**Kick-off: six-axis collaborative robot arm with a soft two-finger hand**

Our customer supplies builders of care and salon equipment, who fit the arm into their own stations. There it combs and parts the hair of people who can't do so themselves. Builders also fit other tools, so the arm must stand on its own merits. Plan for 1,000 a year and a build cost of at most €7,000.

**Performance**
- Payload 5 kg, hand included, centred up to 100 mm in front of the tool face. It may hold any pose for hours.
- Level reach from the shoulder axis: 750 mm, also with the hand pointing straight down.
- Every joint turns at 180°/s. Base and tool flange turn a full turn each way.
- At most 25 kg complete, so that one person can lift it.

**What it must fit**
- Tool face to ISO 9409-1-50-4-M6.
- Builders' pedestals: four M8 on a 170 mm circle. It must also stand on a table's edge without drilling for slow trials, and bolt to a bench for full speed.
- The existing control box: 48 V, at most 20 A, 240 W on average, and a second 48 V output that its stop button opens.
- The chosen depth camera: 42 × 42 × 23 mm, 60 g, two M3 holes 20 mm apart. It must see the fingertips and survive a 50 N push.

**Beside people**
- Contact limits follow ISO/TS 15066.
- The fingers, pushed 6 mm into the hair, load the head with at most 3 N.
- A stop removes drive and holds the load, even if a processor hangs.

**Use**
- Dry rooms, 10 to 35 °C.
- A technician replaces a failed joint drive on site with hand tools.

Processes and suppliers are open.

# The design

**1. Reach with the hand pointing down**

The wrist centre itself must pass 750 mm. I take 390 mm from shoulder to elbow and 426 mm along the forearm, with the forearm's axis 150 mm off the elbow's. Stretched, that gives 390 + √(426² + 150²) = 842 mm.

An elbow without offset would fold the forearm into the upper arm, or put it to one side of the base's plane. With 150 mm it folds in front: half widths of 61 and 46 mm leave 43 mm of air, as long as the forearm's curl points sideways.

**2. Three wrist axes through one point**

The last three axes meet, so the controller can solve position and direction separately. An offset wrist allows straighter links but loses that. The price is a forearm that curls round to hold the fifth joint from the side.

**3. A drive in every joint**

Motors in the base with belts would lighten the arm, but full turns and replacement on site become hard. Each joint therefore gets a complete module: frameless motor, 100:1 strain wave gear, crossed roller bearing, brake, encoder and driver. A planetary gear is cheaper, but its backlash shows at 842 mm. At 180°/s the motors run at 3,000 rpm.

The payload's centre lies up to 842 + 90 + 100 = 1,032 mm from the shoulder, which asks 5 × 9.81 × 1.032 = 51 N m. The arm beyond it, estimated at 11 kg and 0.5 m, adds 54. Allowing 75% efficiency, a 1.8 N m motor gives 1.8 × 100 × 0.75 = 135 N m.

| Joint | Asked, N m (estimates) | Rated / peak | Brake × 100 |
|---|---|---|---|
| J1 | about 135, for the 0.25 s to full speed | 135 / 200 | 200 |
| J2 | 105 standing | 135 / 200 | 200 |
| J3 | 52 standing | 64 / 105 | 100 |
| J4 | 11 standing | 31 / 68 | 50 |
| J5 | 10.5 standing | 12 / 28 | 25 |
| J6 | load lies on its axis | 12 / 28 | 25 |

Standing loads are set against rated torque because a pose may last for hours. Four gear sizes (25, 20, 17, 14) cover six joints. J5's motor and gear sit 4.5 mm further forward, since the forearm ends close behind its driver.

**4. Modules that slide out**

A module slides into its link's mouth, stops on a lip and is held by radial countersunk screws. An end flange with axial screws would need a wider joint. The output hub joins the next link in the same way. In size 25, twelve M5 at 8 kN and 0.15 friction on a 55 mm circle carry 12 × 8,000 × 0.15 × 0.0275 = 396 N m, against a peak of 200. The weakest circle, eight M6 in the gear's cup, carries 230. Split rings cover the screws of J1 to J4.

**5. Wires through the middle, and full turns**

The motor shafts are hollow, with a cable tube inside that turns with the output. Its bore is 12 mm in size 25. The bus carries 48 V, the stop line, a backup cell's line and two RS-485 pairs from driver to driver. At J1, J4 and J6 the wires run loose on the axis for 190, 160 and 115 mm and take the turn as twist. Slip rings would cost more and wear.

**6. Hollow links**

Carbon shells with bonded metal ends would be lighter, but the cost aim rules them out. Tubes with end castings need three pieces and two seams for each link. I choose one-piece investment castings in A356, heat-treated to T6, with walls of 4 and 3.5 mm. The upper arm and elbow have flat, curved waists, where bending gathers stress at the edges. There the walls swell inward to 12 and 8 mm. I estimate under 60 MPa when J1 swings the stretched arm at peak torque, still to be tested.

**7. A stop that no processor can overrule**

The box's second output alone feeds the brake coils and gate drivers. When it opens, the bridges go dead and the spring-applied brakes close. J2's brake holds 200 N m against 105, yet slips below the gear's 369 N m limit. The box normally takes back braking energy. If that way opens, J1 and J2 can return 2 × 135 × 3.14 × 0.75 = 636 W at rated torque and 942 W at peak. A 3.9 Ω resistor on the base cover takes at least 52²/3.9 = 693 W; above 54.5 V a comparator on the base board opens the stop line until a restart, so that the brakes take the rest.

**8. Fingers that give way**

Rigid jaws need force control to stay under 3 N, and air fingers need a pump. Two silicone fingers (Shore 00-30, 105 mm long, 52 mm apart) bend by tendons instead. Each has two servos, one for each diagonal. A servo's 50° winds 0.873 × 9.6 = 8.4 mm. The tendons are clamped 9 mm shorter than taut, so the squeezed finger keeps the idle one tight.

The camera hangs from a 4 mm aluminium bracket bent by 40°. A 50 N push on the camera's far edge gives 50 × 67/(14 × 4²/6) = 90 MPa beside the cable window, too much for printed plastic. A 3 mm sheet would see about 160 MPa, right at the alloy's yield.

**9. Standing on a table**

A 12 mm plate takes the foot's M8 screws. Two 4 kN clamps hold it by friction. A bare plate would turn at 8,000 × 0.15 × 0.098 = 118 N m, less than the 200 N m of J1's peak or brake, so a 2 mm rubber mat lies under it: 8,000 × 0.5 × 0.098 = 392 N m. That friction is still to be tested, so the clamps serve slow work only. Eight slots take M8 bolts for full speed, with the mat left off.

**Making it, at 1,000 a year**
- Base: gravity die cast A356 with a tapered bore, then turned and milled.
- Links and wrist housing: investment cast A356, seats milled, painted.
- Housings, hubs, bearing plates, spacers, cable tubes: turned 6061. Stator bore, gear pilot and bearing seat open to the front, for one chucking.
- Motor shafts: C45, turned, hardened and ground at journals and seal tracks.
- Tool flange: milled 6061.
- Ring halves and wrist cap: moulded PC-ABS. Both halves of a ring are alike, so each size needs one mould.
- Table plate, base cover, camera bracket, tip discs: laser-cut aluminium.
- Hand adapter, channel and frames: printed PETG; pulleys: printed PA12. Builders will vary the hand, so I avoid moulds for them.
- Fingers: silicone moulded over the tip discs.

Bought: motors, gears, bearings, brakes, encoder rings, seals, servos, camera, sockets, clamps, table mat and screws.

**Putting it together**
1. Bond stator and rotor. Build shaft, bearings, plate and wave generator, and lower them into the housing.
2. Add circular spline, spacer, then output bearing with cable tube and cup, and the hub.
3. Add brake, encoder ring and driver; run the module alone.
4. Fit sockets and first module to the base, close its cover, and bolt it to the plate.
5. Work outward: plug each module in front of its mouth (J6 through the wrist's open top), slide it home, screw it, and add the next link. Set zero with a two-pin gauge in the collars' index holes, then close the ring.
6. Fit tool flange, hand and wrist cap; on a table, lay the mat under the plate and close the clamps; strap on the outer leads.

For service, the same steps run backward to the failed module.

**Check against the brief**

Three misses hold up the release: the monitor that caps speed beside people, the stop of the hand's servos, and full turns with the hand, where the customer's answer may change the joints. The model that follows has no monitor, nothing that cuts the servos' supply, and no leads of the hand inside the arm.
- Payload, held for hours: met by estimate; J5 has only 14% in hand. To be tested hot.
- Reach: met, 842 mm.
- 180°/s: met by motor speed and ratio: the rated 3,000 rpm / 100 = 30 rpm. All axes at rated power would exceed 20 A, so the planner limits their sum.
- Full turns: met by the arm, whose wires twist by 360/0.19 = 1,895° a metre at J1 and 360/0.115 = 3,130° at J6, and bear 2,500 and 4,400; missed with the hand's outer leads strapped on. They must come off, or the user sets limits. Question to the customer: are full turns needed with this hand? Leads inside the arm would ask for wider cable tubes and larger joints.
- 25 kg: met by estimate, 22 kg; to be weighed.
- Tool face and pedestal circle: met, with four M6 on a 50 mm circle in the face of a 63 mm spigot, and four M8 on 170 mm.
- Table and bench: bench met. On the table the clamps are for slow work only. J1's brake alone could twist a bare plate loose, so the rubber mat lies under it, for 392 N m against 200; to be tested.
- 240 W average: to be tested.
- Camera: its line of sight passes 40° − arctan(102/193) = 12° from the point midway between the fingertips. Whether the field of view takes in both tips isn't shown, and must be checked in the maker's data. 50 N push: met by estimate, at 90 MPa in the bracket with the push on the camera's far edge; to be tested.
- ISO/TS 15066: missed. Collisions are sensed from motor current, which is coarser than torque sensors. At full speed J1 or J2 alone moves the load at 3.14 × 1.032 = 3.2 m/s, and joints turning together move it faster, so beside people an independent monitor must cap speed through the stop line. How it senses speed, and at what limit it acts, still have to be worked out; then contact is to be tested.
- 3 N on the head: about 2 N estimated, but not shown. Straight fingers give only once the head has taken over the force that squeezes them by 9 mm. That force must be worked out, and the tendons' draw or the silicone changed if it passes 3 N; then to be tested.
- Stop: met by circuit for the six joints; to be tested. Missed for the hand's servos: they draw 5 V from outside the arm, and the model has nothing yet that cuts it. That supply must open with the stop line.
- Dry rooms: met; the link joints have no water seals. 10 to 35 °C: open until the drives' heat at 35 °C and the gears' drag at 10 °C are worked out.
- Drive replaced on site: met with hand tools, though everything outboard comes off first, and for J1 the base leaves its plate too.
- €7,000: not costed; prices for castings and bought parts must be added up before release. Castings, shared module sizes and current sensing serve it.
- Before release, the gear sets' dimensions, and that the driver's converters bear the 54.5 V of braking and its further rise until the bridges are dead, must be checked against their makers' data.

design.py (build123d, millimetres) builds the pieces and their assembly, and ends with product, the parts list, where each made piece names the folder of its shop programs. Its other words: bodies: what moves as one, the first standing still; joins: how the copies of a body hold; joints: a tree, each at 0 in the pose drawn; couples: gears, screws, belts and cables; cables: drawn only; order: each copy with the way it comes from, and how far; show: about six seconds of the product at work; stands: false if it is held, hung or bolted down; mounted: what a wall, door or bench holds; yearly: how many are made in a year; spec: the ratings, loads, sizes and flows of such a product; drives: what moves each axis; tools: tool points with their payload; harnesses: wires and cables with their ends, holds and runs, cut to length. Part 1 of 4:

FILE: design.py
import math
from dataclasses import dataclass, replace
from functools import cache

from build123d import *


SHOULDER_HEIGHT, UPPER_ARM, ELBOW_OFFSET, FOREARM, FLANGE_REACH = 364, 390, 150, 426, 90
POSE = (58.5, 11.5, -75, -12, 76.5, -27)
RANGES = ((-360, 360), (-132, 132), (-242, 3.5), (-360, 360), (-124, 124), (-360, 360))
RATIO, JOINT_SPEED, PAYLOAD = 100, 180, 5

# Each row steers one oval section: its point on the throat side, its point on the back, its half width.
SHOULDER_ROWS = (  # y, z, y, z, half width
    (-61, -186, 61, -186, 61), (-61, -168, 61, -174, 61), (-61, -135, 60, -150, 61), (-64, -98, 61, -124, 61), (-30, -90, 81, -97, 59),
    (22, -86, 108, -57, 56), (38, -68, 121, 4, 57), (28, -61, 96, 60, 61), (13, -61, 34, 61, 61), (0, -61, 0, 61, 61))
UPPER_ARM_ROWS = (  # y, z, y, z, half width
    (-36, 61, -36, -61, 61), (-48, 61, -83, -61, 61), (-64, 61, -145, -38, 62), (-66, 75, -119, 32, 60), (-39, 104, -83, 103, 55),
    (28, 141, -70, 160, 56), (30, 209, -70, 229, 56), (33, 255, -78, 275, 54), (12, 278, -110, 314, 50), (-22, 296, -143, 348, 52),
    (-52, 328, -145, 406, 55), (-43, 339, -104, 442, 54), (-33, 339, -50, 441, 51), (-24, 339, -24, 441, 51))
ELBOW_ROWS = (  # x, y, z, x, y, z, half width, lean of the width
    (24, 12, 45, -24, 12, -45, 51, 62), (24, 24, 45, -24, 36, -45, 51, 62), (24, 40, 45, -28, 93, -51, 54, 62), (32, 47, 53, -7, 100, 7, 52, 62),
    (40, 24, 63, 23, 84, 59, 48, 59), (54, -15, 81, 45, 68, 88, 44, 60), (63, -43, 114, 59, 51, 120, 51, 57), (87, -53, 143, 78, 44, 157, 62, 41),
    (120, -50, 147, 113, 46, 154, 50, 16), (139, -46, 150, 139, 46, 150, 46, 0), (150, -46, 150, 150, 46, 150, 46, 0))
FOREARM_ROWS = (  # x, y, x, y, half width
    (-240, -46, -240, 46, 46), (-222, -46, -224, 46, 46), (-165, -39, -180, 42, 43), (-87, -36, -137, 48, 42), (-75, 14, -100, 82, 37),
    (-66, 78, -54, 130, 34), (-48, 94, 10, 154, 38), (-40, 84, 42, 143, 40), (-40, 72, 40, 96, 40), (-40, 57.5, 40, 57.5, 40))
THICK_WALL, THIN_WALL = 4, 3.5
# Along both edges of a link's flat waist the wall swells inward to a round cheek: its greatest thickness, and from and to in spans of the rows
CHEEKS = {"upper arm": (12, 0, 4.5), "elbow": (8, 1, 4)}
NECK_LEAN = 62

# ---- Mouths of the links, measured along the axis from the middle of the joint's ring
BASE_SPLIT, SHOULDER_SPLIT, ELBOW_SPLIT, FOREARM_SPLIT, WRIST_SPLIT, FLANGE_SPLIT = 160, -18, -6, 168, 54, -52
GAP, SCREW_LINE, SEAT_END = 3.5, 11.5, 18
COLLAR_WALL, LIP, LIP_LENGTH, LIP_TAPER = 4, 2, 2.5, 6
SEAT_PLAY, LEAD_IN, SCREW_SINK, COLLAR_SCREW = 0.08, 0.5, 0.1, 10
RING_HALF_WIDTH, RING_PLAY, RING_LUG, RING_HOLE, RING_FLOOR, RING_GRIP = 17.7, 0.4, 6.2, 4.4, 2, 10
RING_ANGLES, RING_SLIT = (-95, 0, 12, 15), 0.6  # where each ring is split, and the gap that its screws draw on
# A hole in the collar on each side of a joint, by its angle in the housing link and in the turning one. The two line up at the joint's zero, where a two-pin gauge drops in
INDEX_HOLE, INDEX_ANGLES = 3, ((0, 0), (104, 284), (129, 129 + NECK_LEAN), (350, 260), (240, 240), (240, 240))

# ---- Table plate, clamps and base
PLATE_WIDTH, PLATE_DEPTH, PLATE, PLATE_CORNER = 256, 196, 12, 18
PLATE_SLOTS = ((89, 83, 32, 0), (114, 72, 30, 90))  # x, y, length, angle; they take M8 bolts for work at full speed, while the clamps serve for slow work beside a person
PLATE_SLOT, TABLE_EDGE, CLAMP_X, CLAMP_Y = 9, 104, 98, 57
TABLE_MAT = 2  # thickness of the rubber under the plate
FOOT, FOOT_HEIGHT, FOOT_BLEND, FOOT_CIRCLE, FOOT_SCREW = 190, 14, 8, 170, 25
BASE_BORE, COVER, COVER_THICK, COVER_RECESS, COVER_CIRCLE = 113, 134, 3, 3.2, 122
SOCKET_ANGLES, SOCKET_HEIGHT, SOCKET_FLAT, SOCKET_FLANGE, SOCKET_BODY, SOCKET_PITCH, SOCKET_TAIL = (-112, -68), 37, 59, 26, 19, 19, 12
SOCKET_GASKET, DUST_CAPS = 1.2, ((-70, -45), (42, -70))
BASE_SLOT, BASE_SLOT_Z, FOOT_WASHER = (18, 4), 100, (8.4, 16, 1.6)
CELL_ANGLE, CELL, CELL_TOP = 90, (14.5, 25), 14  # a CR14250, by its largest IEC size
CELL_TAIL, CELL_FLOOR, CELL_SHOULDER, CELL_NECK, CELL_CAP, CELL_PRESS = 14, 1.5, 5, (18, 9), 22, 0.3
RESISTOR, RESISTOR_X, RESISTOR_HOLES, RESISTOR_OUTLET = (49, 36, 1), 28, (41, 28), (19, 0, 5)
BASE_BOARD, BASE_BOARD_Y, BASE_BOARD_HOLES, STANDOFF = (80, 66), 3, (70, 56), 8
BOARD = 1.6

# ---- Wrist and tool flange (ISO 9409-1-50-4-M6)
WRIST, WRIST_BARREL, WRIST_BOTTOM, WRIST_TOP, WRIST_RING = 84, 80, -58.5, 47, 82
CAP_HEIGHT, CAP_ROUND, CAP_WALL, CAP_BORE, CAP_LAND, CAP_BEAD, CAP_BARB = 12, 6, 2, 75, 4, 0.45, 14
FLANGE, FLANGE_HEIGHT, SPIGOT, SPIGOT_HEIGHT, RECESS, TOOL_CIRCLE, DOWEL, TOOL_THREAD = 78, 31, 63, 6, 31.5, 50, 6, 10
BOSS_RADIUS, BOSS_WIDTH, BOSS_ROUND, BOSS_FLAT, BOSS_FLAT_HEIGHT, TOOL_SOCKET_Z = 44.75, 27.5, 4.5, 43.5, 18, 14
FLANGE_EDGE, SPIGOT_NOTCH, LABEL_POCKET, LABEL_RADIUS = 0.5, 9, (17, 6.5), 23
FLANGE_SEAT_Z, FLANGE_ROOM, FLANGE_ROOM_Z, FLANGE_CROSS, FLANGE_FLOOR_Z = 20, 53, 14, (50, 24), 9
TOOL_BOARD, TOOL_BOARD_HOLES, NYLON_WASHER = (48, 22), ((20, -7), (-20, 7)), 0.3

# ---- Hand; its sizes run down from the flange's face, and the camera is toward -y
BRACKET, BRACKET_WIDTH, BRACKET_REACH, CAMERA_TILT, CAMERA_PLATE, CAMERA_AT = 4, 32, 96, 40, 52, 30
BRACKET_BEND, BRACKET_NECK, BRACKET_WINDOW, WINDOW_AT, LEAD_TIE, LEAD_HEADING = 4, 6, (18, 14), 78, (9, -63), 50
CAMERA, CAMERA_DEPTH, CAMERA_PITCH, CAMERA_SEAM, SPARE_HOLE = 42, 23, 20, 15, 3
ADAPTER, ADAPTER_DEPTH, ADAPTER_TAPER, ADAPTER_SEAT = 64, 20, 5, 7.5
CHANNEL_WIDTH, CHANNEL_LENGTH, CHANNEL_HEIGHT, CHANNEL_WALL, CHANNEL_PITCH, CHANNEL_BOLTS = 16, 36, 32, 3, 24, (-10, -26)
CHANNEL_WEB, CHANNEL_TONGUE, CHANNEL_RIB_Z, CHANNEL_FLOOR, NUT_RAIL = 5, 2, -18, 2, (2.4, 10)
FRAME_INNER, FRAME_OUTER, FRAME_HALF, FRAME_WALL, FRAME_HEIGHT, FRAME_FLOOR, FOOT_SEAT = 18, 19, 19, 3, 67, 60, 64
FINGER_X = CHANNEL_WIDTH / 2 + FRAME_INNER
PULLEY_Z, PULLEY, PULLEY_GROOVE, PULLEY_WIDTH, PULLEY_HUB, PULLEY_SPAN, PULLEY_NOSE = (-19, -46), 24, 18, 4, 12, 26, 3
AXLE, AXLE_SEAT, AXLE_LENGTH, HORN_PILOT, HORN_SCREW_Z, TENDON_SEAT = 3, 3.1, 12, 6, -10.3, 8.6
FRAME_OPENING, AXLE_RECESS = (26, 30), (7, 0.8)
SERVO, SERVO_SHAFT, SERVO_HOLES, SERVO_SCREW, HORN, HORN_HEIGHT, HORN_CIRCLE = (34, 20, 23), 9.5, ((-7.5, -8), (22.5, 8)), 25, 16, 3, 12
SERVO_PORT, SERVO_PLUG, USB_PLUG = (8, 7), (9.8, 4.1, 4.7), (12.5, 2.4, 6.2)
# All four tendons are clamped TENDON_DRAW shorter than taut. The finger, squeezed by that much, is their spring, so the idle one stays tight and all the travel goes into bending:
# 50 degrees wind 8.4 of tendon, curl the finger by 63 and lean its chord by 24. The tips meet at a third of the travel, and then press with up to 0.4 N for 0.02 N m of each servo.
# The silicone is so soft that both fingers together, pushed 6 into the hair, load the head with about 2 N.
SERVO_TRAVEL, TENDON_DRAW, FINGER_SHORE_00, FINGER_BEND, FINGER_KNEE = 50, 9, 30, 24, 6
FINGER, FINGER_ROOT, FINGER_TIP, FINGER_FOOT, FOOT_THICK, FINGER_BORE = 105, 28, 17, 34, 4.5, 9
FOOT_PITCH, CLAMP_PLATE, SHEET = 27, 38, 1.5
PRINT_PILOT, SLEEVE, SLEEVE_HEAD, SERVO_EAR, FOOT_POST, FOOT_SQUEEZE = 1.8, 8, 1, 5, 4.6, 0.7
TENDON_ROOT, TENDON_TIP, DIMPLE, DIMPLE_PITCH, TIP_DISC_Z, TIP_CONE = 11, 5.5, 2.5, 12, -97, (15, 7)
TENDON_WAY, TENDON_HOLE, KNOT_POCKET, TIP_NECK = 1.3, 0.8, 2.6, 5.5
STRAP, STRAP_WIDTH, STRAP_EYE = 2, 12, 7
BASE_STRAP_Z, BASE_EYE, WRIST_STRAP_Z, WRIST_STRAP_WIDTH, WRIST_EYE = 149, -130, -43, 18, 233
ELBOW_STRAP, FOREARM_STRAP = (2.95, 3.2), (2.9, 3.15)  # from and to, in spans of the link's rows
ELBOW_EYE, FOREARM_EYE = 262, 250
ELBOW_HEAD, STRAP_HEAD, STRAP_SLOT = 303, (28, 20), (7, 2.5)

# ---- Supply, and the nets of the plugs by pin
SUPPLY, FUSED, PHASES, PAIRS = 48, "+ONWARD", ("U", "V", "W"), ("ARM_A", "ARM_B", "TOOL_A", "TOOL_B")
BRAKE_PINS, POWER_PINS, SIGNAL_PINS = ("+SAFE", "BRAKE"), (*["INLET"] * 3, "STOP", *["GND"] * 3), ("GND", "GND", *PAIRS)
BUS_LARGE, BUS_SMALL = ((*["+48V"] * pins, "+SAFE", *PAIRS[:2], *["GND"] * pins, "BACKUP", *PAIRS[2:]) for pins in (4, 2))
BUS_TOOL, TOOL_BRANCH = ("+48V", "GND", *PAIRS), ("+TOOL", "GND")
CELL_PINS, RESISTOR_PINS, RESISTOR_OHMS = ("CELL", "GND"), ("BALLAST", "BURN"), 3.9
TOOL_PINS = ("+24V", "+24V", "GND", "GND", *PAIRS[2:], "DO0", "DO1", "DI0", "DI1", "AI0", "AI1")

# ---- Metric screws: pitch, clearance hole, cap head, key
PITCH = {2: 0.4, 2.5: 0.45, 3: 0.5, 4: 0.7, 5: 0.8, 6: 1, 8: 1.25}
CLEAR = {2: 2.4, 2.5: 2.9, 3: 3.4, 4: 4.5, 5: 5.5, 6: 6.6, 8: 9}
HEAD = {2: 3.8, 2.5: 4.5, 3: 5.5, 4: 7, 5: 8.5, 6: 10, 8: 13}
KEY = {2: 1.5, 2.5: 2, 3: 2.5, 4: 3, 5: 4, 6: 5, 8: 6}
COUNTERSINK = 2.24  # ISO 10642, times the thread


@dataclass(eq=False)
class Size:
    """One size of joint module. z = 0 is the middle of the ring, and +z the output side."""

    name: int  # size of the strain wave gear
    seat: float  # diameter in the link's mouth
    collar_screw: float
    collar_angles: range  # they leave out the link's throat, and so clock the module
    gear: float  # bore of the housing, and outside of bearing plate, spacer and output bearing
    gear_circle: float  # of the bearing plate's and the output bearing's screws
    gear_screw: tuple  # thread, count
    gear_lengths: tuple  # of the screws of bearing plate, circular spline and output bearing
    spline: tuple
    spline_pilot: tuple  # diameter and length, on the side toward the cup's boss
    cup: float
    cup_length: float  # from its mounting face to the far face of the circular spline
    boss: tuple  # of the cup: outside, thickness, bore
    cup_circle: float
    cup_screw: tuple  # thread, length, count
    crown: float  # of the hub, where it passes the lip of its link
    hub_circle: float
    hub_screw: tuple  # thread, length, count
    hub_web: float  # under the heads of its screws
    set_screw: tuple  # thread and length, in the wave generator's hub; it takes the play out of the flat
    groove: tuple  # DIN 471, in front of the wave generator: diameter, width
    circlip: tuple  # DIN 471: thickness, lug, back, hole
    race: float  # pitch circle of the crossed rollers
    race_nose: float  # the inner ring stands out by this, and centres the hub
    race_z: float  # rear face of the crossed roller bearing
    race_width: float
    stator: float
    stack: float
    end_turn: float
    rotor: float
    bearing: tuple  # number, bore, outside, width
    seal: tuple  # outside, width
    tube: float
    v_ring: tuple  # form A: height, fitted width
    brake: tuple  # diameter, length, screw circle, thread, screw length
    pillar: float
    encoder: float
    board: tuple  # outside, hole
    lead_hole: float
    ahead: float = 0  # motor and gear lie further toward the output by this, in a housing and a hub of their own

    def __post_init__(self):
        self.label, self.race_z = f"{self.name} forward" if self.ahead else f"{self.name}", self.race_z + self.ahead
        self.shell = self.seat + 2 * (COLLAR_WALL + 2)
        self.journal, self.shaft_end, self.rotor_bore = self.bearing[1], self.bearing[1] - 1, self.bearing[1] + 3
        self.race_top = self.race_z + self.race_width
        self.hub_face = self.race_top + self.race_nose
        self.hub_seat = self.hub_face + self.hub_web
        self.hub_top = max(self.hub_seat, SEAT_END + self.ahead)
        self.cup_end = self.race_z - self.cup_length
        self.spline_top = self.cup_end + self.spline[3]
        self.generator_top = self.spline_top - 0.5 + 1.6 * self.set_screw[0]
        self.nose = self.generator_top + self.groove[1] + GROOVE_EDGE
        self.floor = self.cup_end - self.bearing[3] - self.seal[1]
        self.front_bearing = self.floor - PLATE_BOSS
        self.gear_grip = 1.5 * self.gear_screw[0] + 0.5
        self.plate_seat = self.floor - self.gear_grip + self.gear_lengths[0]
        self.spline_seat = self.cup_end - self.gear_grip + self.gear_lengths[1]
        self.race_seat = self.race_top - self.gear_screw[0]
        self.race_grip = self.race_z - self.race_seat + self.gear_lengths[2]
        self.stack_top = self.floor - 1 - self.end_turn
        self.stack_end = self.stack_top - self.stack
        self.wall = self.stack_end - self.end_turn - 1
        self.lead_z = self.wall + self.lead_hole / 2 + 0.3
        self.back = self.wall - self.bearing[3] - 2
        self.tail = max(self.stator + 7, self.brake[0])
        self.brake_grip = 1.5 * self.brake[3]
        self.brake_seat = self.back + self.brake_grip - self.brake[4]
        self.brake_end = self.back - self.brake[1]
        self.board_z = self.brake_end - self.pillar


PLATE_BOSS, SEAL_STOP, RIM_GROOVE = 1, 0.7, (6, 1)  # the groove, by width and depth, clears the cup's open rim
GROOVE_EDGE = 1.7  # of shaft beyond the circlip's groove, DIN 471
# The four sizes of module
SIZE_25 = Size(25, seat=110, collar_screw=4, collar_angles=range(40, 321, 28), gear=90, gear_circle=81, gear_screw=(4, 16), gear_lengths=(12, 25, 20),
               spline=(85, 75, 16, 10), spline_pilot=(67, 3), cup=62, cup_length=34, boss=(40, 3, 20), cup_circle=30, cup_screw=(6, 12, 8),
               crown=99, hub_circle=55, hub_screw=(5, 16, 12), hub_web=8, set_screw=(4, 6), groove=(22.9, 1.3), circlip=(1.2, 4.4, 3, 2),
               race=68, race_nose=3, race_z=27, race_width=16, stator=70, stack=26, end_turn=4, rotor=42, bearing=(6805, 25, 37, 7),
               seal=(32, 4), tube=14, v_ring=(3, 4.5), brake=(71, 19, 65, 3, 12), pillar=6, encoder=34, board=(90, 18), lead_hole=6)
SIZE_20 = Size(20, seat=90, collar_screw=4, collar_angles=range(40, 321, 40), gear=76, gear_circle=68, gear_screw=(3, 16), gear_lengths=(12, 20, 16),
               spline=(70, 62, 16, 7.5), spline_pilot=(54, 3), cup=50, cup_length=29, boss=(32, 3, 16), cup_circle=24, cup_screw=(5, 10, 8),
               crown=85, hub_circle=44, hub_screw=(4, 12, 12), hub_web=6, set_screw=(3, 5), groove=(18, 1.3), circlip=(1.2, 3.9, 2.5, 2),
               race=56, race_nose=3, race_z=22, race_width=14, stator=60, stack=20, end_turn=4, rotor=35, bearing=(6804, 20, 32, 7),
               seal=(26, 4), tube=10, v_ring=(3, 4.5), brake=(58, 16, 52, 3, 12), pillar=6, encoder=34, board=(82, 16), lead_hole=6)
SIZE_17 = Size(17, seat=80, collar_screw=3, collar_angles=range(40, 321, 40), gear=66, gear_circle=58, gear_screw=(3, 8), gear_lengths=(8, 20, 16),
               spline=(60, 54, 16, 6.5), spline_pilot=(48, 2.5), cup=43, cup_length=26.5, boss=(27.2, 3, 10), cup_circle=19, cup_screw=(5, 10, 6),
               crown=75, hub_circle=37, hub_screw=(4, 12, 8), hub_web=6, set_screw=(3, 5), groove=(15.2, 1.1), circlip=(1, 3.7, 2.2, 1.7),
               race=48, race_nose=3, race_z=19.5, race_width=13, stator=50, stack=14, end_turn=4, rotor=30, bearing=(6803, 17, 26, 5),
               seal=(23, 3), tube=8, v_ring=(2, 3), brake=(58, 12, 52, 3, 12), pillar=6, encoder=34, board=(72, 14), lead_hole=6)
SIZE_14 = Size(14, seat=70, collar_screw=3, collar_angles=range(30, 331, 60), gear=56, gear_circle=48, gear_screw=(3, 8), gear_lengths=(8, 16, 16),
               spline=(50, 44, 8, 6), spline_pilot=(38, 2), cup=35, cup_length=23.5, boss=(23, 2.4, 11), cup_circle=17, cup_screw=(4, 8, 6),
               crown=63, hub_circle=28, hub_screw=(3, 8, 8), hub_web=2.5, set_screw=(3, 5), groove=(13.4, 1.1), circlip=(1, 3.5, 2.1, 1.7),
               race=38, race_nose=1.5, race_z=0, race_width=11, stator=42, stack=10, end_turn=3, rotor=26, bearing=(6802, 15, 24, 5),
               seal=(21, 3), tube=8, v_ring=(2, 3), brake=(47, 9, 41, 2.5, 10), pillar=6, encoder=24, board=(58, 12), lead_hole=4)
SIZE_14_FORWARD = replace(SIZE_14, ahead=4.5)  # for J5, where the forearm ends close behind the driver
SHAFT_FLAT, GLUE_PLAY, CUP_WALL, DIAPHRAGM_GAP, SPIGOT_STEP, DISC_FLOAT = 0.5, 0.06, 0.4, 1, 1.5, 0.4
TUBE_WALL, TUBE_ROOM, TUBE_PLAY, TUBE_FLANGE, TUBE_FLARE, FLANGE_RELIEF = 1, 0.75, 0.02, (2, 1), 1.5, 0.25  # the flange by width and thickness
SHIM = 0.5  # picked for 0.02 to 0.05 of end play in the motor shaft
ENCODER_WIDTH, ENCODER_SCREW, TUBE_BUSH = 3.5, (2, 4), 3
V_RING_STRETCH, SEAL_GRIP = 0.8, 0.15  # the seals are drawn into what they press on
JOURNAL_GRIP, TRACK_RELIEF = 0.012, 0.05  # m5, and the seal's track under size so that the bearing passes it
BOARD_NOTCH = 15  # width of the way for the motor's and brake's leads
TIE_MOUNT, TIE_HEADINGS, TIE_POSTS = 5, (160, 240), (20, 15, 20, 20, 8, 15)  # the two mounts that hold the bus on each driver, and their posts by joint
HUB_POST, HUB_POST_RADIUS, POSTED_LINKS = 40, 18, ("shoulder", "forearm")  # on the hubs of J1 and J4 a third mount ends the stretch that twists

# ---- Frames of the links
AT_BASE = Pos(0, 0, TABLE_MAT + PLATE)
AT_SHOULDER = AT_BASE * Rot(0, 0, POSE[0]) * Pos(0, 0, SHOULDER_HEIGHT)
AT_UPPER_ARM = AT_SHOULDER * Rot(0, POSE[1], 0)
AT_ELBOW = AT_UPPER_ARM * Pos(0, 0, UPPER_ARM) * Rot(0, 90 + POSE[2], 0)
AT_FOREARM = AT_ELBOW * Pos(FOREARM, 0, ELBOW_OFFSET) * Rot(POSE[3], 0, 0)
AT_WRIST = AT_FOREARM * Rot(0, POSE[4] - 90, 0)
AT_FLANGE = AT_WRIST * Rot(0, 0, POSE[5]) * Pos(0, 0, -FLANGE_REACH)
LINKS = ("base", "shoulder", "upper arm", "elbow", "forearm", "wrist", "flange")
AT_LINK = (AT_BASE, AT_SHOULDER, AT_UPPER_ARM, AT_ELBOW, AT_FOREARM, AT_WRIST, AT_FLANGE)
FLIP = Rot(180, 0, 0)
ON_FLOOR = (Align.CENTER, Align.CENTER, Align.MIN)
HANGING = (Align.CENTER, Align.CENTER, Align.MAX)


def frame(origin, x, z):
    return Plane(origin, x_dir=x, z_dir=z).location


def polar(radius, angle, z=0):
    return Vector(radius * math.cos(math.radians(angle)), radius * math.sin(math.radians(angle)), z)


NECK = polar(1, NECK_LEAN)
# Each joint: its size, its place in the link that houses it, its place in the link that it turns
JOINTS = (
    (SIZE_25, Pos(0, 0, BASE_SPLIT) * Rot(0, 0, 90), Pos(0, 0, BASE_SPLIT - SHOULDER_HEIGHT) * Rot(0, 0, 90)),
    (SIZE_25, frame((0, SHOULDER_SPLIT, 0), (0, 0, -1), (0, -1, 0)), frame((0, SHOULDER_SPLIT, 0), (0, 0, 1), (0, -1, 0))),
    (SIZE_20, frame((0, ELBOW_SPLIT, UPPER_ARM), (0, 0, -1), (0, 1, 0)), frame((0, ELBOW_SPLIT, 0), (NECK.X, 0, NECK.Y), (0, 1, 0))),
    (SIZE_17, frame((FOREARM_SPLIT, 0, ELBOW_OFFSET), (0, 0, -1), (1, 0, 0)), frame((FOREARM_SPLIT - FOREARM, 0, 0), (0, 1, 0), (1, 0, 0))),
    (SIZE_14_FORWARD, frame((0, WRIST_SPLIT, 0), (-1, 0, 0), (0, -1, 0)), frame((0, WRIST_SPLIT, 0), (0, 0, 1), (0, -1, 0))),
    (SIZE_14, frame((0, 0, FLANGE_SPLIT), (0, -1, 0), (0, 0, -1)), frame((0, 0, FLANGE_SPLIT + FLANGE_REACH), (0, -1, 0), (0, 0, -1))),
)


def mouths(link):
    """Size and place of each mouth of a link, with z pointing into the link."""
    k = LINKS.index(link)
    return [(s, out) for s, _, out in JOINTS[max(k - 1, 0):k]] + [(s, home * FLIP) for s, home, _ in JOINTS[k:k + 1]]


# ---- Sketches and features that several pieces share
def chamfered(corners):
    """Corners (diameter, z), each with a chamfer if a third number gives one."""
    points = []
    for k, (d, z, *cut) in enumerate(corners):
        for other in (corners[k - 1], corners[(k + 1) % len(corners)]) if cut else ():
            share = cut[0] / math.hypot((other[0] - d) / 2, other[1] - z)
            points.append((d + (other[0] - d) * share, z + (other[1] - z) * share))
        points += [] if cut else [(d, z)]
    return points


def half_section(corners):
    return Face(Wire.make_polygon([(d / 2, 0, z) for d, z in chamfered(corners)]))


def band(inner, outer, z0, z1):
    return half_section([(inner, z0), (outer, z0), (outer, z1), (inner, z1)])


def circle_of(diameter, count, z=0, start=None):
    """Places on a screw circle; they straddle the x axis unless a start angle is given."""
    return [Rot(0, 0, (180 / count if start is None else start) + k * 360 / count) * Pos(diameter / 2, 0, z) for k in range(count)]


def radial(angles, radius, z):
    """Places round a cylinder, with z pointing outward."""
    return [Rot(0, 0, a) * Pos(radius, 0, z) * Rot(0, 90, 0) for a in angles]


def corners_of(width, depth, z=0):
    return [Pos(x * width / 2, y * depth / 2, z) for x in (-1, 1) for y in (-1, 1)]


def tap_depths(thread, grip):
    """Depth of the thread and of the drilled hole, for a screw that goes in by grip."""
    return grip + 1.6 * PITCH[thread], grip + 3.2 * PITCH[thread]


def tapped_hole(thread, grip):
    """A blind tapped hole from z = 0 down, as a tool to subtract."""
    tap, drill = tap_depths(thread, grip)
    core = thread - PITCH[thread]
    return Solid.revolve(half_section([(0, 0), (thread, 0), (thread, -tap), (core, -tap), (core, -drill), (0, -drill - 0.18 * core)]), 360, Axis.Z)


def sunk_hole(thread, depth):
    """A countersunk clearance hole whose head lies at z = 0, as a tool to subtract."""
    head, clear = COUNTERSINK * thread, CLEAR[thread]
    return Solid.revolve(half_section([(0, 0.5), (head + 1, 0.5), (clear, (clear - head) / 2), (clear, -depth), (0, -depth)]), 360, Axis.Z)


# ---- The skin of the sculpted links
def spans(link):
    """The rows of a link as throat point, back point and half-width vector."""
    if link == "elbow":
        return [(Vector(r[:3]), Vector(r[3:6]), Vector(polar(r[6], r[7]).Y, 0, -polar(r[6], r[7]).X)) for r in ELBOW_ROWS]
    if link == "forearm":
        return [(Vector(a, b, 0), Vector(c, d, 0), Vector(0, 0, w)) for a, b, c, d, w in FOREARM_ROWS]
    return [(Vector(0, a, b), Vector(0, c, d), Vector(w, 0, 0)) for a, b, c, d, w in (SHOULDER_ROWS if link == "shoulder" else UPPER_ARM_ROWS)]


@cache
def oval(link, u):
    """The section at u, on the cubic B-spline that the rows steer."""
    rows = spans(link)
    last = len(rows) - 3
    knots, k = [0, 0, 0, *range(last + 1), last, last, last], min(max(int(u), 0), last - 1)
    near = rows[k:k + 4]
    for level in (1, 2, 3):
        for j in range(3, level - 1, -1):
            t = (u - knots[k + j]) / (knots[k + j + 4 - level] - knots[k + j])
            near[j] = [a * (1 - t) + b * t for a, b in zip(near[j - 1], near[j])]
    throat, back, side = near[3]
    return (throat + back) / 2, (throat - back) / 2, side


def skin_point(link, u, angle, depth=0):
    """A point that lies depth under the skin; angle 0 is on the throat side."""
    c, s = math.cos(math.radians(angle)), math.sin(math.radians(angle))
    before, here, after = (m + a * c + b * s for m, a, b in (oval(link, u + step) for step in (-1e-4, 0, 1e-4)))
    middle, a, b = oval(link, u)
    hand = math.copysign(1, a.cross(b).dot(oval(link, u + 1e-4)[0] - middle))
    return here + (after - before).normalized().cross(b * c - a * s).normalized() * depth * hand


def wall_point(link, u, angle, depth):
    """As skin_point; under the skin it moves in toward the middle where a cheek swells."""
    thickness, first, last = CHEEKS.get(link, (0, 0, 0))
    swell = math.sin(math.pi * (u - first) / (last - first)) ** 2 if depth > 0 and first < u < last else 0
    side = math.sin(math.radians(angle))
    return skin_point(link, u, angle, depth * (1 - swell * side ** 12)) - oval(link, u)[2].normalized() * thickness * swell * side ** 3


def skin_section(link, u, depth, flat):
    """The outline at u in four arcs; a flat one slides along the skin into the plane of its oval."""
    middle, a, b = oval(link, u)

    def point(angle):
        spot, way = wall_point(link, u, angle, depth), skin_point(link, u + 0.01, angle) - skin_point(link, u - 0.01, angle)
        return spot - way * flat * ((spot - middle).dot(a.cross(b)) / way.dot(a.cross(b)))

    def arc(start, count):
        step = 90 / count
        ways = [(point(end + step / 200) - point(end - step / 200)) * 100 for end in (start, start + 90)]
        return Edge.make_spline([point(start + step * i) for i in range(count + 1)], ways, parameters=list(range(count + 1)), scale=False)

    return Wire([arc(-45, 8), arc(45, 5), arc(135, 4), arc(225, 5)])


@cache
def body(link, depth=0, span=None, steps=None):
    """The solid that lies depth under a link's skin, lofted through its sections."""
    first, last = span or (0, len(spans(link)) - 3)
    steps = steps or 6 * last
    return Solid.make_loft([skin_section(link, first + (last - first) * k / steps, depth, flat=k in (0, steps)) for k in range(steps + 1)])


def wall_of(link):
    return THICK_WALL if link in ("shoulder", "upper arm") else THIN_WALL


def collar_section(s):
    """The machined seat in a link's mouth, with the lip that the module stops on."""
    outer, lip = s.seat + 2 * COLLAR_WALL, s.seat - 2 * LIP
    return [(s.seat, GAP, LEAD_IN), (outer, GAP), (outer, SEAT_END + LIP_LENGTH + LIP_TAPER), (lip, SEAT_END + LIP_LENGTH), (lip, SEAT_END), (s.seat, SEAT_END)]


def on_collar(link, k, angles, sink=0):
    """Places on the screw line of a link's mouth k, with z pointing outward."""
    s, mouth = mouths(link)[k]
    outer = {("forearm", 1): WRIST_BARREL, ("wrist", 0): WRIST_BARREL, ("wrist", 1): WRIST, ("flange", 0): FLANGE}.get((link, k), s.seat + 2 * COLLAR_WALL)
    return [mouth * p for p in radial(angles, outer / 2 - sink, SCREW_LINE)]


def collar_screws(link):
    """Size and place of the radial screws in each mouth of a link."""
    return [(s, on_collar(link, k, s.collar_angles, SCREW_SINK)) for k, (s, _) in enumerate(mouths(link))]


def index_holes(link):
    n = LINKS.index(link)
    angles = [out for _, out in INDEX_ANGLES[max(n - 1, 0):n]] + [-home for home, _ in INDEX_ANGLES[n:n + 1]]
    return [on_collar(link, k, [angle])[0] for k, angle in enumerate(angles)]


def collar_holes(link):
    index = Solid.make_cylinder(INDEX_HOLE / 2, 9, Plane.XY.offset(-8))
    return [p * sunk_hole(s.collar_screw, 8) for s, places in collar_screws(link) for p in places] + [p * index for p in index_holes(link)]


def sculpted_link(link):
    with BuildPart() as part:
        add(body(link))
        add(body(link, wall_of(link)), mode=Mode.SUBTRACT)
        for s, mouth in mouths(link):
            revolve(mouth * half_section(collar_section(s)), Axis(mouth))
        add(collar_holes(link), mode=Mode.SUBTRACT)
    return part.part


def make_shoulder():
    return sculpted_link("shoulder")


def make_upper_arm():
    return sculpted_link("upper arm")


def make_elbow():
    return sculpted_link("elbow")


def make_forearm():
    return sculpted_link("forearm")


# ---- Plate and base
def make_table_plate():
    with BuildPart() as part:
        with BuildSketch():
            RectangleRounded(PLATE_WIDTH, PLATE_DEPTH, PLATE_CORNER)
            for x, y, length, angle in PLATE_SLOTS:
                with GridLocations(2 * x, 2 * y, 2, 2):
                    SlotOverall(length, PLATE_SLOT, rotation=angle, mode=Mode.SUBTRACT)
        extrude(amount=PLATE)
        with Locations(circle_of(FOOT_CIRCLE, 4)):
            Hole(8 / 2)  # M8
    return part.part


def make_table_mat():
    """It keeps the clamped plate from turning on the table, and stays off on a bench."""
    with BuildPart() as part:
        with BuildSketch():
            RectangleRounded(PLATE_WIDTH, PLATE_DEPTH, PLATE_CORNER)
        extrude(amount=TABLE_MAT)
    return part.part


def make_table_clamp():
    reach = TABLE_EDGE - CLAMP_Y
    with BuildPart() as part:
        with BuildSketch():
            RectangleRounded(24, 34, 5)
        extrude(amount=6)
        with BuildSketch(Plane.YZ) as jaw:
            Polygon((-12, 5), (8, 5), (20, 14), (reach + 1, 14), (reach + 1, 1 - PLATE), (reach + 15, 1 - PLATE), (reach + 15, 30), (12, 28), align=None)
            fillet(jaw.vertices().sort_by(Axis.Y)[-2:], 10)
        extrude(amount=5.5, both=True)
    return part.part


FLAT_ANGLES = (*SOCKET_ANGLES, CELL_ANGLE)  # for the power socket, the signal socket and the cell's holder
SOCKETS = radial(FLAT_ANGLES, SOCKET_FLAT, SOCKET_HEIGHT)
SOCKET_SEATS = [SOCKETS[0] * Pos(0, 0, SOCKET_GASKET), *SOCKETS[1:]]
SOCKET_SCREWS = [s * p for s in SOCKETS for p in corners_of(SOCKET_PITCH, SOCKET_PITCH)]


def base_section():
    s, top, step = SIZE_25, BASE_SPLIT - GAP, BASE_SPLIT - SEAT_END
    collar = s.seat + 2 * COLLAR_WALL
    return [(FOOT, 0, 1), (FOOT, FOOT_HEIGHT, 1), (s.shell, FOOT_HEIGHT), (s.shell, step), (collar, step), (collar, top),
            (s.seat, top, LEAD_IN), (s.seat, step), (s.seat - 2 * LIP, step), (BASE_BORE, COVER_RECESS), (COVER + 0.6, COVER_RECESS), (COVER + 0.6, 0)]


def make_base():
    with BuildPart() as part:
        revolve(half_section(base_section()), Axis.Z)
        fillet(part.edges().filter_by(GeomType.CIRCLE).filter_by_position(Axis.Z, FOOT_HEIGHT - 0.1, FOOT_HEIGHT + 0.1).sort_by(SortBy.RADIUS)[0], FOOT_BLEND)
        with Locations(SOCKETS):
            Box(SOCKET_FLANGE + 1, 2 * SOCKET_FLANGE, 5, align=ON_FLOOR, mode=Mode.SUBTRACT)
            Hole((SOCKET_BODY + 0.5) / 2, 10)
        with Locations(SOCKET_SCREWS):
            Hole(3 / 2, 8)
        with BuildSketch(Plane(Pos(0, 0, BASE_SLOT_Z - SOCKET_HEIGHT) * SOCKETS[1])):
            SlotOverall(*BASE_SLOT, rotation=90)
        extrude(amount=5, mode=Mode.SUBTRACT)
        with Locations([p * FLIP for p in circle_of(COVER_CIRCLE, 4, COVER_RECESS)]):
            add(tapped_hole(3, 5), mode=Mode.SUBTRACT)
        with Locations(circle_of(FOOT_CIRCLE, 4)):
            Hole(CLEAR[8] / 2, FOOT_HEIGHT)
        add(collar_holes("base"), mode=Mode.SUBTRACT)
    return part.part


STANDOFFS = [Pos(0, BASE_BOARD_Y) * p for p in corners_of(*BASE_BOARD_HOLES)]
RESISTOR_SEAT = Pos(RESISTOR_X, 0, COVER_RECESS)
RESISTOR_SCREWS = [Pos(RESISTOR_X, 0) * p for p in corners_of(*RESISTOR_HOLES)]


def make_base_cover():
    with BuildPart() as part:
        Cylinder(COVER / 2, COVER_THICK, align=ON_FLOOR)
        with Locations([p * FLIP for p in circle_of(COVER_CIRCLE, 4)]):
            add(sunk_hole(3, COVER_THICK), mode=Mode.SUBTRACT)
        with Locations(STANDOFFS):
            Hole(4.2 / 2)
        with Locations(RESISTOR_SCREWS):
            Hole(3 / 2)  # M3
    return part.part


def make_braking_resistor():
    """A thick film on a steel plate. The cover takes its heat, 9 degrees for each kJ"""
    x, y, top = RESISTOR_OUTLET
    with BuildPart() as part:
        with BuildSketch():
            RectangleRounded(*RESISTOR[:2], 3)
            with GridLocations(*RESISTOR_HOLES, 2, 2):
                Circle(CLEAR[3] / 2, mode=Mode.SUBTRACT)
        extrude(amount=RESISTOR[2])
        with Locations((x, y)):
            Box(8, 16, top, align=ON_FLOOR)  # thermal fuse and leads
    return part.part


def make_base_board():
    with BuildPart() as part:
        with BuildSketch():
            RectangleRounded(*BASE_BOARD, 4)
            with GridLocations(*BASE_BOARD_HOLES, 2, 2):
                Circle(3.2 / 2, mode=Mode.SUBTRACT)
        extrude(amount=BOARD)
    return part.part


def socket_flange():
    with BuildSketch() as outline:
        RectangleRounded(SOCKET_FLANGE, SOCKET_FLANGE, 3)
        with GridLocations(SOCKET_PITCH, SOCKET_PITCH, 2, 2):
            Circle(CLEAR[3] / 2, mode=Mode.SUBTRACT)
    return outline.sketch


def make_socket_gasket():
    """Drawn free, a quarter thicker than it sits."""
    with BuildPart() as part:
        extrude(socket_flange(), 1.25 * SOCKET_GASKET)
        Hole(SOCKET_BODY / 2 + 0.25)
    return part.part


def make_panel_socket(pins):
    with BuildPart() as part:
        extrude(socket_flange(), 3)
        revolve(half_section([(0, -SOCKET_TAIL), (SOCKET_BODY, -SOCKET_TAIL, 0.5), (SOCKET_BODY, 1), (20, 1), (20, 12, 0.5), (16, 12), (16, 2), (0, 2)]), Axis.Z)
        with Locations((-11.5, 0, 3)):
            Box(5, 10, 8, align=ON_FLOOR)  # latch
        with Locations(circle_of(9, pins, 2)):
            Cylinder(0.8, 7, align=ON_FLOOR)
    return part.part


def make_cell_holder():
    """The cell stands out of its neck, so that fingers can draw it"""
    bore, (neck, top), floor = CELL[0] + 0.5, CELL_NECK, CELL_FLOOR - CELL_TAIL
    with BuildPart() as part:
        extrude(socket_flange(), 3)
        revolve(half_section([(0, -CELL_TAIL), (SOCKET_BODY, -CELL_TAIL, 0.5), (SOCKET_BODY, 1), (neck + 2, 1), (neck + 2, CELL_SHOULDER), (neck, CELL_SHOULDER),
                              (neck, top, 0.5), (0, top)]), Axis.Z)
        with Locations((0, 0, top)):
            Hole(bore / 2, top - floor)
    return part.part


def make_cell_contact():
    """The sprung dome in the holder's floor, drawn into the cell's plus end"""
    low, high = CELL_FLOOR - CELL_TAIL, CELL_TOP - CELL[1] + CELL_PRESS
    return turned([(0, high - 0.4), (4, high - 0.4), (13, low), (14, low), (14, low + 0.3), (4, high), (0, high)])


def make_cell_cap():
    """It screws on by hand or with a coin, and is the contact for the cell's minus end"""
    neck, top = CELL_NECK[0], CELL_TOP + 3
    with BuildPart() as part:
        revolve(half_section([(neck, CELL_SHOULDER), (CELL_CAP, CELL_SHOULDER), (CELL_CAP, top, 0.8), (0, top), (0, CELL_TOP), (neck, CELL_TOP)]), Axis.Z)
        with Locations((0, 0, top)):
            Box(2, 14, 1.5, align=HANGING, mode=Mode.SUBTRACT)
    return part.part


def make_cell():
    diameter, length = CELL
    return turned([(0, 0), (diameter, 0, 0.4), (diameter, length - 1, 0.4), (5, length - 1), (5, length), (0, length)])


@cache
def make_dust_cap():
    with BuildPart() as part:
        revolve(half_section([(20, 0), (24, 0), (24, 9, 1.5), (0, 9), (0, 7), (20, 7)]), Axis.Z)
        revolve(half_section([(0, 9), (3, 9), (3, 10.6), (6, 10.6), (6, 12, 0.5), (0, 12)]), Axis.Z)  # stud for the tether
    return part.part


# ---- Rings, wrist and flange
def ring_screw_x(s):
    return s.seat / 2 + 0.5


@cache
def make_ring_half(s):
    """Two alike clamp the collar at -z and clear the one at +z. Each end has a lug for a tangential screw."""
    inner, x = s.seat + 2 * COLLAR_WALL, ring_screw_x(s)
    lugs = [frame((side * x, 0, 0), (0, 0, 1), (0, 1, 0)) for side in (1, -1)]
    with BuildPart() as part:
        for lug, diameter in zip(lugs, (RING_LUG, RING_HOLE)):
            with Locations(lug):
                Cone(diameter / 2, diameter / 2 + 0.35, 36, align=ON_FLOOR)
        with BuildSketch(Plane.XZ):
            with Locations((x + 2.5, 0), (-x - 2.5, 0)):
                Rectangle(4, 2)
        extrude(amount=-30, taper=-0.6)
        Cylinder(s.shell / 2 - 1, 2 * RING_HALF_WIDTH, mode=Mode.INTERSECT)
        revolve(half_section([(inner, -RING_HALF_WIDTH), (s.shell, 0.3 - RING_HALF_WIDTH), (s.shell, RING_HALF_WIDTH - 0.3), (inner + 2 * RING_PLAY, RING_HALF_WIDTH),
                              (inner + 2 * RING_PLAY, 1), (inner, -1)]), Axis.Z, 180)
        Box(s.shell + 2, RING_SLIT, s.shell, mode=Mode.SUBTRACT)
        with Locations(lugs[0] * Pos(0, 0, RING_FLOOR)):
            Cone(RING_HOLE / 2, RING_HOLE / 2 + 0.35, 36, align=ON_FLOOR, mode=Mode.SUBTRACT)
        with Locations(lugs[0]):
            Hole(2.4 / 2, RING_FLOOR + 1)
        with Locations(lugs[1]):
            Cone(1.8 / 2, 1.6 / 2, RING_GRIP, align=ON_FLOOR, mode=Mode.SUBTRACT)
    return part.part


def wrist_ring_section():
    return [(WRIST_RING, -GAP, 0.6), (WRIST_RING, GAP - 0.4, 0.6), (SIZE_14.gear + 0.1, GAP - 0.4, 0.3), (SIZE_14.gear + 0.1, -GAP, 0.3)]


def turned(corners):
    with BuildPart() as part:
        revolve(half_section(corners), Axis.Z)
    return part.part


def make_wrist_ring():
    return turned(wrist_ring_section())


def wrist_room():
    """The cored room of the wrist housing, between the lip of its lower seat and the land for the cap."""
    inner, lip, z = WRIST - 2 * THIN_WALL, SIZE_14.seat - 2 * LIP, FLANGE_SPLIT + SEAT_END + LIP_LENGTH + 1
    return [(lip, z), (inner, z + LIP_TAPER), (inner, WRIST_TOP - CAP_LAND), (CAP_BORE, WRIST_TOP - CAP_LAND)]


def make_wrist_housing():
    (s, side), _ = mouths("wrist")
    seat_start, seat_end = FLANGE_SPLIT + GAP, FLANGE_SPLIT + SEAT_END
    with BuildPart() as part:
        revolve(band(0, WRIST, WRIST_BOTTOM, WRIST_TOP), Axis.Z)
        revolve(side * band(0, WRIST_BARREL, GAP, WRIST_SPLIT), Axis(side))
        revolve(half_section([(0, WRIST_BOTTOM), (s.seat + 2, WRIST_BOTTOM), (s.seat + 2, seat_start), (s.seat, seat_start, LEAD_IN), (s.seat, seat_end),
                              (s.seat - 2 * LIP, seat_end), *wrist_room(), (CAP_BORE, WRIST_TOP - LEAD_IN), (CAP_BORE + 2 * LEAD_IN, WRIST_TOP), (0, WRIST_TOP)]), Axis.Z, mode=Mode.SUBTRACT)
        revolve(side * half_section([(0, GAP), (s.seat + 2 * LEAD_IN, GAP), (s.seat, GAP + LEAD_IN), (s.seat, SEAT_END), (s.seat - 3 * LIP, SEAT_END),
                                     (s.seat - 3 * LIP, WRIST_SPLIT), (0, WRIST_SPLIT)]), Axis(side), mode=Mode.SUBTRACT)
        add(collar_holes("wrist"), mode=Mode.SUBTRACT)
    return part.part

def make_wrist_cap():
    """It snaps in with four barbs behind the land of the housing; their backs slope, so that it can be prised off."""
    spigot, bead, inner = CAP_BORE - 0.1, CAP_BORE + 2 * CAP_BEAD, CAP_BORE - 2.8
    with BuildPart() as part:
        revolve(half_section([(inner + 1, -CAP_LAND - 3), (spigot - 0.4, -CAP_LAND - 3), (bead, -CAP_LAND - 0.7), (bead, -CAP_LAND - 0.5),
                              (spigot - 0.4, 0.2 - CAP_LAND), (inner + 1, 0.2 - CAP_LAND)]), Axis.Z)
        with GridLocations(WRIST + CAP_BARB, WRIST + CAP_BARB, 2, 2):
            Box(WRIST, WRIST, 2 * CAP_HEIGHT, mode=Mode.SUBTRACT)
        with BuildSketch(Plane.XZ) as section:
            Polygon([(d / 2, z) for d, z in [(0, CAP_HEIGHT), (0, CAP_HEIGHT - CAP_WALL), (inner - 0.4, CAP_HEIGHT - CAP_WALL), (inner, -CAP_LAND - 3),
                                             (spigot - 0.2, -CAP_LAND - 3), (spigot, 0), (WRIST, 0), (WRIST - 0.4, CAP_HEIGHT)]], align=None)
            fillet(section.vertices().group_by(Axis.Y)[-1].sort_by(Axis.X)[-1], CAP_ROUND)
            Polygon([(d / 2, z) for d, z in [(spigot + 1.3, 0), (WRIST - 4, 0), (WRIST - 4.6, CAP_HEIGHT - 4.5), (spigot + 2, CAP_HEIGHT - 3)]], align=None, mode=Mode.SUBTRACT)
        revolve(axis=Axis.Z)
    return part.part


def flange_outline():
    x, radius = BOSS_WIDTH / 2 - BOSS_ROUND, BOSS_RADIUS - BOSS_ROUND
    corner = Vector(x, -math.sqrt(radius ** 2 - x ** 2))
    with BuildSketch() as outline:
        Circle(FLANGE / 2)
        SlotArc(Edge.make_three_point_arc(corner, (0, -radius), (-x, corner.Y)), 2 * BOSS_ROUND)
        fillet(outline.vertices().filter_by(lambda v: v.Y < -FLANGE / 4 and Vector(v).length < radius), BOSS_ROUND)
    return outline.sketch


def spigot_outline():
    with BuildSketch() as outline:
        Circle(SPIGOT / 2)
        with PolarLocations(SPIGOT / 2, 2):
            Circle(SPIGOT_NOTCH / 2, mode=Mode.SUBTRACT)
    return outline.sketch


TOOL_SOCKET = frame((0, -BOSS_FLAT, TOOL_SOCKET_Z), (1, 0, 0), (0, -1, 0))
TOOL_HOLES = circle_of(TOOL_CIRCLE, 4) + circle_of(SPIGOT, 2, SPIGOT_HEIGHT, start=0)


def make_tool_flange():
    """Its face is ISO 9409-1-50-4-M6."""
    seat = SIZE_14.seat
    with BuildPart() as part:
        extrude(spigot_outline(), SPIGOT_HEIGHT)
        Hole(RECESS / 2, SPIGOT_HEIGHT)
        chamfer(part.edges().group_by(Axis.Z)[0], 1)
        extrude(Pos(0, 0, SPIGOT_HEIGHT) * flange_outline(), FLANGE_HEIGHT - SPIGOT_HEIGHT)
        chamfer(part.faces().filter_by(Plane.XY).group_by(Axis.Z)[1].sort_by(SortBy.AREA)[-1].outer_wire().edges(), FLANGE_EDGE)
        revolve(half_section([(0, FLANGE_ROOM_Z), (FLANGE_ROOM, FLANGE_ROOM_Z), (FLANGE_ROOM, FLANGE_SEAT_Z), (seat, FLANGE_SEAT_Z), (seat, FLANGE_HEIGHT - LEAD_IN),
                              (seat + 2 * LEAD_IN, FLANGE_HEIGHT), (0, FLANGE_HEIGHT)]), Axis.Z, mode=Mode.SUBTRACT)
        with BuildSketch(Plane.XY.offset(FLANGE_FLOOR_Z)):
            RectangleRounded(*FLANGE_CROSS, 6)
            RectangleRounded(*FLANGE_CROSS, 6, rotation=90)
        extrude(amount=FLANGE_ROOM_Z - FLANGE_FLOOR_Z, mode=Mode.SUBTRACT)
        with BuildSketch():
            with Locations((0, LABEL_RADIUS)):
                RectangleRounded(*LABEL_POCKET, 2.5)
        extrude(amount=1, mode=Mode.SUBTRACT)
        with Locations(TOOL_HOLES):
            Cylinder(6 / 2, TOOL_THREAD, align=ON_FLOOR, mode=Mode.SUBTRACT)
            Cylinder(5 / 2, TOOL_THREAD + 2, align=ON_FLOOR, mode=Mode.SUBTRACT)
        with Locations((0, -TOOL_CIRCLE / 2)):
            Hole(DOWEL / 2, DOWEL)
            Hole(DOWEL / 2 - 0.1, DOWEL + 1)
        with Locations([(x, y, FLANGE_FLOOR_Z) for x, y in TOOL_BOARD_HOLES]):
            add(tapped_hole(2, 3.5), mode=Mode.SUBTRACT)
        with Locations(TOOL_SOCKET):
            Box(BOSS_WIDTH, BOSS_FLAT_HEIGHT, 3, align=ON_FLOOR, mode=Mode.SUBTRACT)
            Hole(8 / 2, 10)  # M8 x 1
            Hole(7 / 2, 20)
        add(collar_holes("flange"), mode=Mode.SUBTRACT)
    return part.part


def make_tool_board():
    with BuildPart() as part:
        with BuildSketch() as outline:
            RectangleRounded(*TOOL_BOARD, 5)
            RectangleRounded(TOOL_BOARD[1], TOOL_BOARD[0] / 2, 5, align=(Align.CENTER, Align.MIN))
            fillet(outline.vertices().sort_by_distance((0, 0))[:2], 1)
            with Locations(*TOOL_BOARD_HOLES):
                Circle(2.2 / 2, mode=Mode.SUBTRACT)
        extrude(amount=BOARD)
    return part.part


def make_tool_socket():
    return turned([(0, -8), (8, -8, 0.5), (8, 0), (12, 0), (12, 2.5), (10, 2.5), (10, 7, 0.4), (7, 7), (7, 3), (0, 3)])


# ---- Joint module, made pieces
def housing_section(s):
    """Gear pilot, stator bore and bearing seat all open to the front, for one chucking."""
    seat, neck, tail = s.seat - SEAT_PLAY, s.gear + 5, s.tail
    neck_end, pocket = s.floor - s.gear_grip - 5, s.wall - s.bearing[3] - SHIM
    bore, lip = s.stator + GLUE_PLAY, s.bearing[2] - 3
    return [(tail, s.back, 0.5), (tail, neck_end), (neck, neck_end, 1), (neck, -SEAT_END), (seat, -SEAT_END, LEAD_IN), (seat, -GAP, 0.5),
            (s.gear, -GAP, LEAD_IN), (s.gear, s.floor), (bore, s.floor, LEAD_IN), (bore, s.stack_end), (s.stator - 2, s.stack_end), (s.stator - 2, s.wall),
            (s.bearing[2], s.wall, 0.3), (s.bearing[2], pocket), (lip, pocket), (lip, s.back)]


def gear_holes(s, z=0):
    """They lie between the circular spline's."""
    return circle_of(s.gear_circle, s.gear_screw[1], z, start=180 / s.spline[2])


def spline_holes(s, z=0):
    return circle_of(*s.spline[1:3], z, start=0)


def cup_holes(s, z):
    return [p * FLIP for p in circle_of(s.cup_circle, s.cup_screw[2], z, start=0)]


def hub_holes(s, z=0):
    return circle_of(s.hub_circle, s.hub_screw[2], z)


def post_holes(s, z=0):
    return circle_of(2 * HUB_POST_RADIUS, 1, z, start=-90) if s in (SIZE_25, SIZE_17) else []


def brake_holes(s, z):
    return [p * FLIP for p in circle_of(s.brake[2], 3, z, start=0)]


def pillar_holes(s, z):
    return [p * FLIP for p in circle_of(s.brake[2], 3, z, start=90)]


@cache
def make_housing(s):
    with BuildPart() as part:
        revolve(half_section(housing_section(s)), Axis.Z)
        with Locations(gear_holes(s, s.floor)):
            add(tapped_hole(s.gear_screw[0], s.gear_grip), mode=Mode.SUBTRACT)
        with Locations(brake_holes(s, s.back)):
            add(tapped_hole(s.brake[3], s.brake_grip), mode=Mode.SUBTRACT)
        with Locations(radial(s.collar_angles, s.seat / 2, -SCREW_LINE)):
            Hole(s.collar_screw / 2, (s.seat - s.gear) / 2 + 1)
        with Locations(radial([0], s.stator / 2, s.lead_z)):
            Hole(s.lead_hole / 2, 6)
    return part.part


def bearing_plate_section(s):
    """Seal and bearing go in from the rear, each to a shoulder. The rim in front centres the circular spline."""
    outer, rim, step, boss = s.gear - 0.02, s.cup_end + SPIGOT_STEP, s.front_bearing + s.bearing[3], s.bearing[2] + 3
    stop, mouth = s.cup_end - SEAL_STOP, s.seal[0] - 2
    return [(boss, s.front_bearing), (boss, s.floor), (outer, s.floor, LEAD_IN), (outer, rim, 0.3), (s.spline[0], rim, 0.3), (s.spline[0], s.cup_end), (mouth, s.cup_end), (mouth, stop),
            (s.seal[0], stop), (s.seal[0], step, 0.3), (s.bearing[2], step), (s.bearing[2], s.front_bearing, 0.3)]


def spacer_section(s):
    """One lip sits on the circular spline, and the other centres the output bearing. The spline's screws bear on the step inside."""
    outer, lip, wide, narrow = s.gear - 0.2, s.gear - 2, s.spline[1] - 3, s.spline_pilot[0] + 0.4
    low, high = s.spline_top - SPIGOT_STEP, s.race_z + SPIGOT_STEP - 0.2
    return [(outer, low), (outer, high), (lip, high, 0.3), (lip, s.race_z), (wide, s.race_z), (wide, s.spline_seat), (narrow, s.spline_seat), (narrow, s.spline_top),
            (s.spline[0], s.spline_top), (s.spline[0], low, 0.3)]


def head_room(thread):
    """Diameter of the end mill that makes room for a cap screw's head."""
    return math.floor(HEAD[thread] + 1)


@cache
def make_bearing_plate(s):
    thread, (width, depth) = s.gear_screw[0], RIM_GROOVE
    with BuildPart() as part:
        revolve(half_section(bearing_plate_section(s)), Axis.Z)
        revolve(band(s.cup - 2 - width, s.cup - 2 + width, s.cup_end - depth, s.cup_end), Axis.Z, mode=Mode.SUBTRACT)
        with Locations(gear_holes(s, s.cup_end + SPIGOT_STEP)):
            CounterBoreHole(CLEAR[thread] / 2, (HEAD[thread] + 0.4) / 2, s.cup_end + SPIGOT_STEP - s.plate_seat)
        with Locations(spline_holes(s, s.cup_end)):
            add(tapped_hole(thread, s.gear_grip), mode=Mode.SUBTRACT)
    return part.part


@cache
def make_gear_spacer(s):
    thread = s.gear_screw[0]
    with BuildPart() as part:
        revolve(half_section(spacer_section(s)), Axis.Z)
        with Locations(spline_holes(s, s.race_z)):
            CounterBoreHole(CLEAR[thread] / 2, head_room(thread) / 2, s.race_z - s.spline_seat)
        with Locations(gear_holes(s, s.race_z)):
            add(tapped_hole(thread, s.race_grip), mode=Mode.SUBTRACT)
    return part.part


def shaft_ends(s):
    """From and to, of the end with a flat at the brake and of that at the wave generator."""
    return (s.brake_end - 0.5 - ENCODER_WIDTH, s.back + 1), (s.cup_end + 0.5, s.nose)


def set_screws(s):
    """Size and place of the set screws of encoder ring and wave generator; their tips bear on the shaft's flats."""
    heights = (shaft_ends(s)[0][0] + ENCODER_WIDTH / 2, s.spline_top - 0.5 + 0.6 * s.set_screw[0])
    return [(screw, radial([0], s.shaft_end / 2 - SHAFT_FLAT + screw[1], z)[0]) for screw, z in zip((ENCODER_SCREW, s.set_screw), heights)]


def shaft_section(s):
    """The wave generator sits between a shoulder and a circlip, whose groove bears over twenty times the gear's thrust (255 N forward and 160 N back, in size 25).
    The shaft hands that thrust to the front bearing and plate, or to the rear bearing, shim and housing."""
    (tail, rear), (front, nose) = shaft_ends(s)
    end, journal, track, seat, collar = s.shaft_end - 0.02, s.journal + JOURNAL_GRIP, s.journal - TRACK_RELIEF, s.rotor_bore - GLUE_PLAY, s.rotor_bore + 2
    shoulder, step, (groove, width), bore = s.front_bearing, s.front_bearing + s.bearing[3], s.groove, s.tube + 2 * TUBE_ROOM
    return [(end, tail, 0.3), (end, rear), (journal, rear, 0.3), (journal, s.wall), (seat, s.wall, 0.3), (seat, s.stack_top), (collar, s.stack_top), (collar, shoulder - 1),
            (seat, shoulder - 1), (seat, shoulder), (journal, shoulder), (journal, step), (track, step + 0.3), (track, front - 1), (end + 0.4, front), (end, front),
            (end, s.generator_top), (groove, s.generator_top), (groove, s.generator_top + width), (end, s.generator_top + width), (end, nose, 0.3), (bore, nose), (bore, tail)]


@cache
def make_motor_shaft(s):
    with BuildPart() as part:
        revolve(half_section(shaft_section(s)), Axis.Z)
        for low, high in shaft_ends(s):
            with Locations((s.shaft_end / 2 - SHAFT_FLAT, 0, low)):
                Box(2, s.shaft_end, high - low, align=(Align.MIN, Align.CENTER, Align.MIN), mode=Mode.SUBTRACT)
    return part.part


def hub_section(s):
    """Its recess shuts in the cable tube's flange without touching it."""
    seat, bore, recess, roof = s.seat - SEAT_PLAY, s.boss[2], s.boss[2] + 2 * (TUBE_FLANGE[0] + FLANGE_RELIEF), s.hub_face + TUBE_FLANGE[1] + FLANGE_RELIEF
    step = [(s.crown, SEAT_END), (s.crown, s.hub_top, 2)] if s.hub_top > SEAT_END else []
    return [(seat, GAP, 0.5), (seat, SEAT_END, LEAD_IN), *step, (bore, s.hub_top, 1), (bore, roof), (recess, roof),
            (recess, s.hub_face), (s.race, s.hub_face), (s.race, s.race_top + 0.5, 0.3), (s.gear + 2, s.race_top + 0.5), (s.gear + 2, GAP, 0.5)]


@cache
def make_output_hub(s):
    thread = s.hub_screw[0]
    with BuildPart() as part:
        revolve(half_section(hub_section(s)), Axis.Z)
        with Locations(hub_holes(s, s.hub_seat)):
            Hole(CLEAR[thread] / 2, s.hub_web)
            if s.hub_top > s.hub_seat:
                Cylinder(head_room(thread) / 2, thread, align=ON_FLOOR, mode=Mode.SUBTRACT)
        for spot in post_holes(s, s.hub_top):
            with Locations(spot):
                Hole(3 / 2, s.hub_web)  # M3
        with Locations(radial(s.collar_angles, s.seat / 2, SCREW_LINE)):
            add(tapped_hole(s.collar_screw, (s.seat - s.gear) / 2), mode=Mode.SUBTRACT)
    return part.part


def tube_section(s):
    """Its long pilot is glued into the output bearing's inner ring, down to the flange, and centres the cup. The neck passes between the cup's screws, and its step backs the V-ring."""
    low, step, high = s.board_z - BOARD - TUBE_BUSH / 2, s.nose + s.v_ring[1], s.hub_face + TUBE_FLANGE[1]
    bore, pilot, flange, start = s.tube - 2 * TUBE_WALL, s.boss[2] - TUBE_PLAY, s.boss[2] + 2 * TUBE_FLANGE[0], s.race_z - s.boss[1]
    neck = min(s.boss[2], s.cup_circle - HEAD[s.cup_screw[0]]) - 0.4
    return [(s.tube, low, 0.2), (s.tube, step), (neck, step), (neck, start), (pilot, start + 0.7), (pilot, s.hub_face), (flange, s.hub_face), (flange, high),
            (bore, high, TUBE_FLARE), (bore, low, 0.5)]
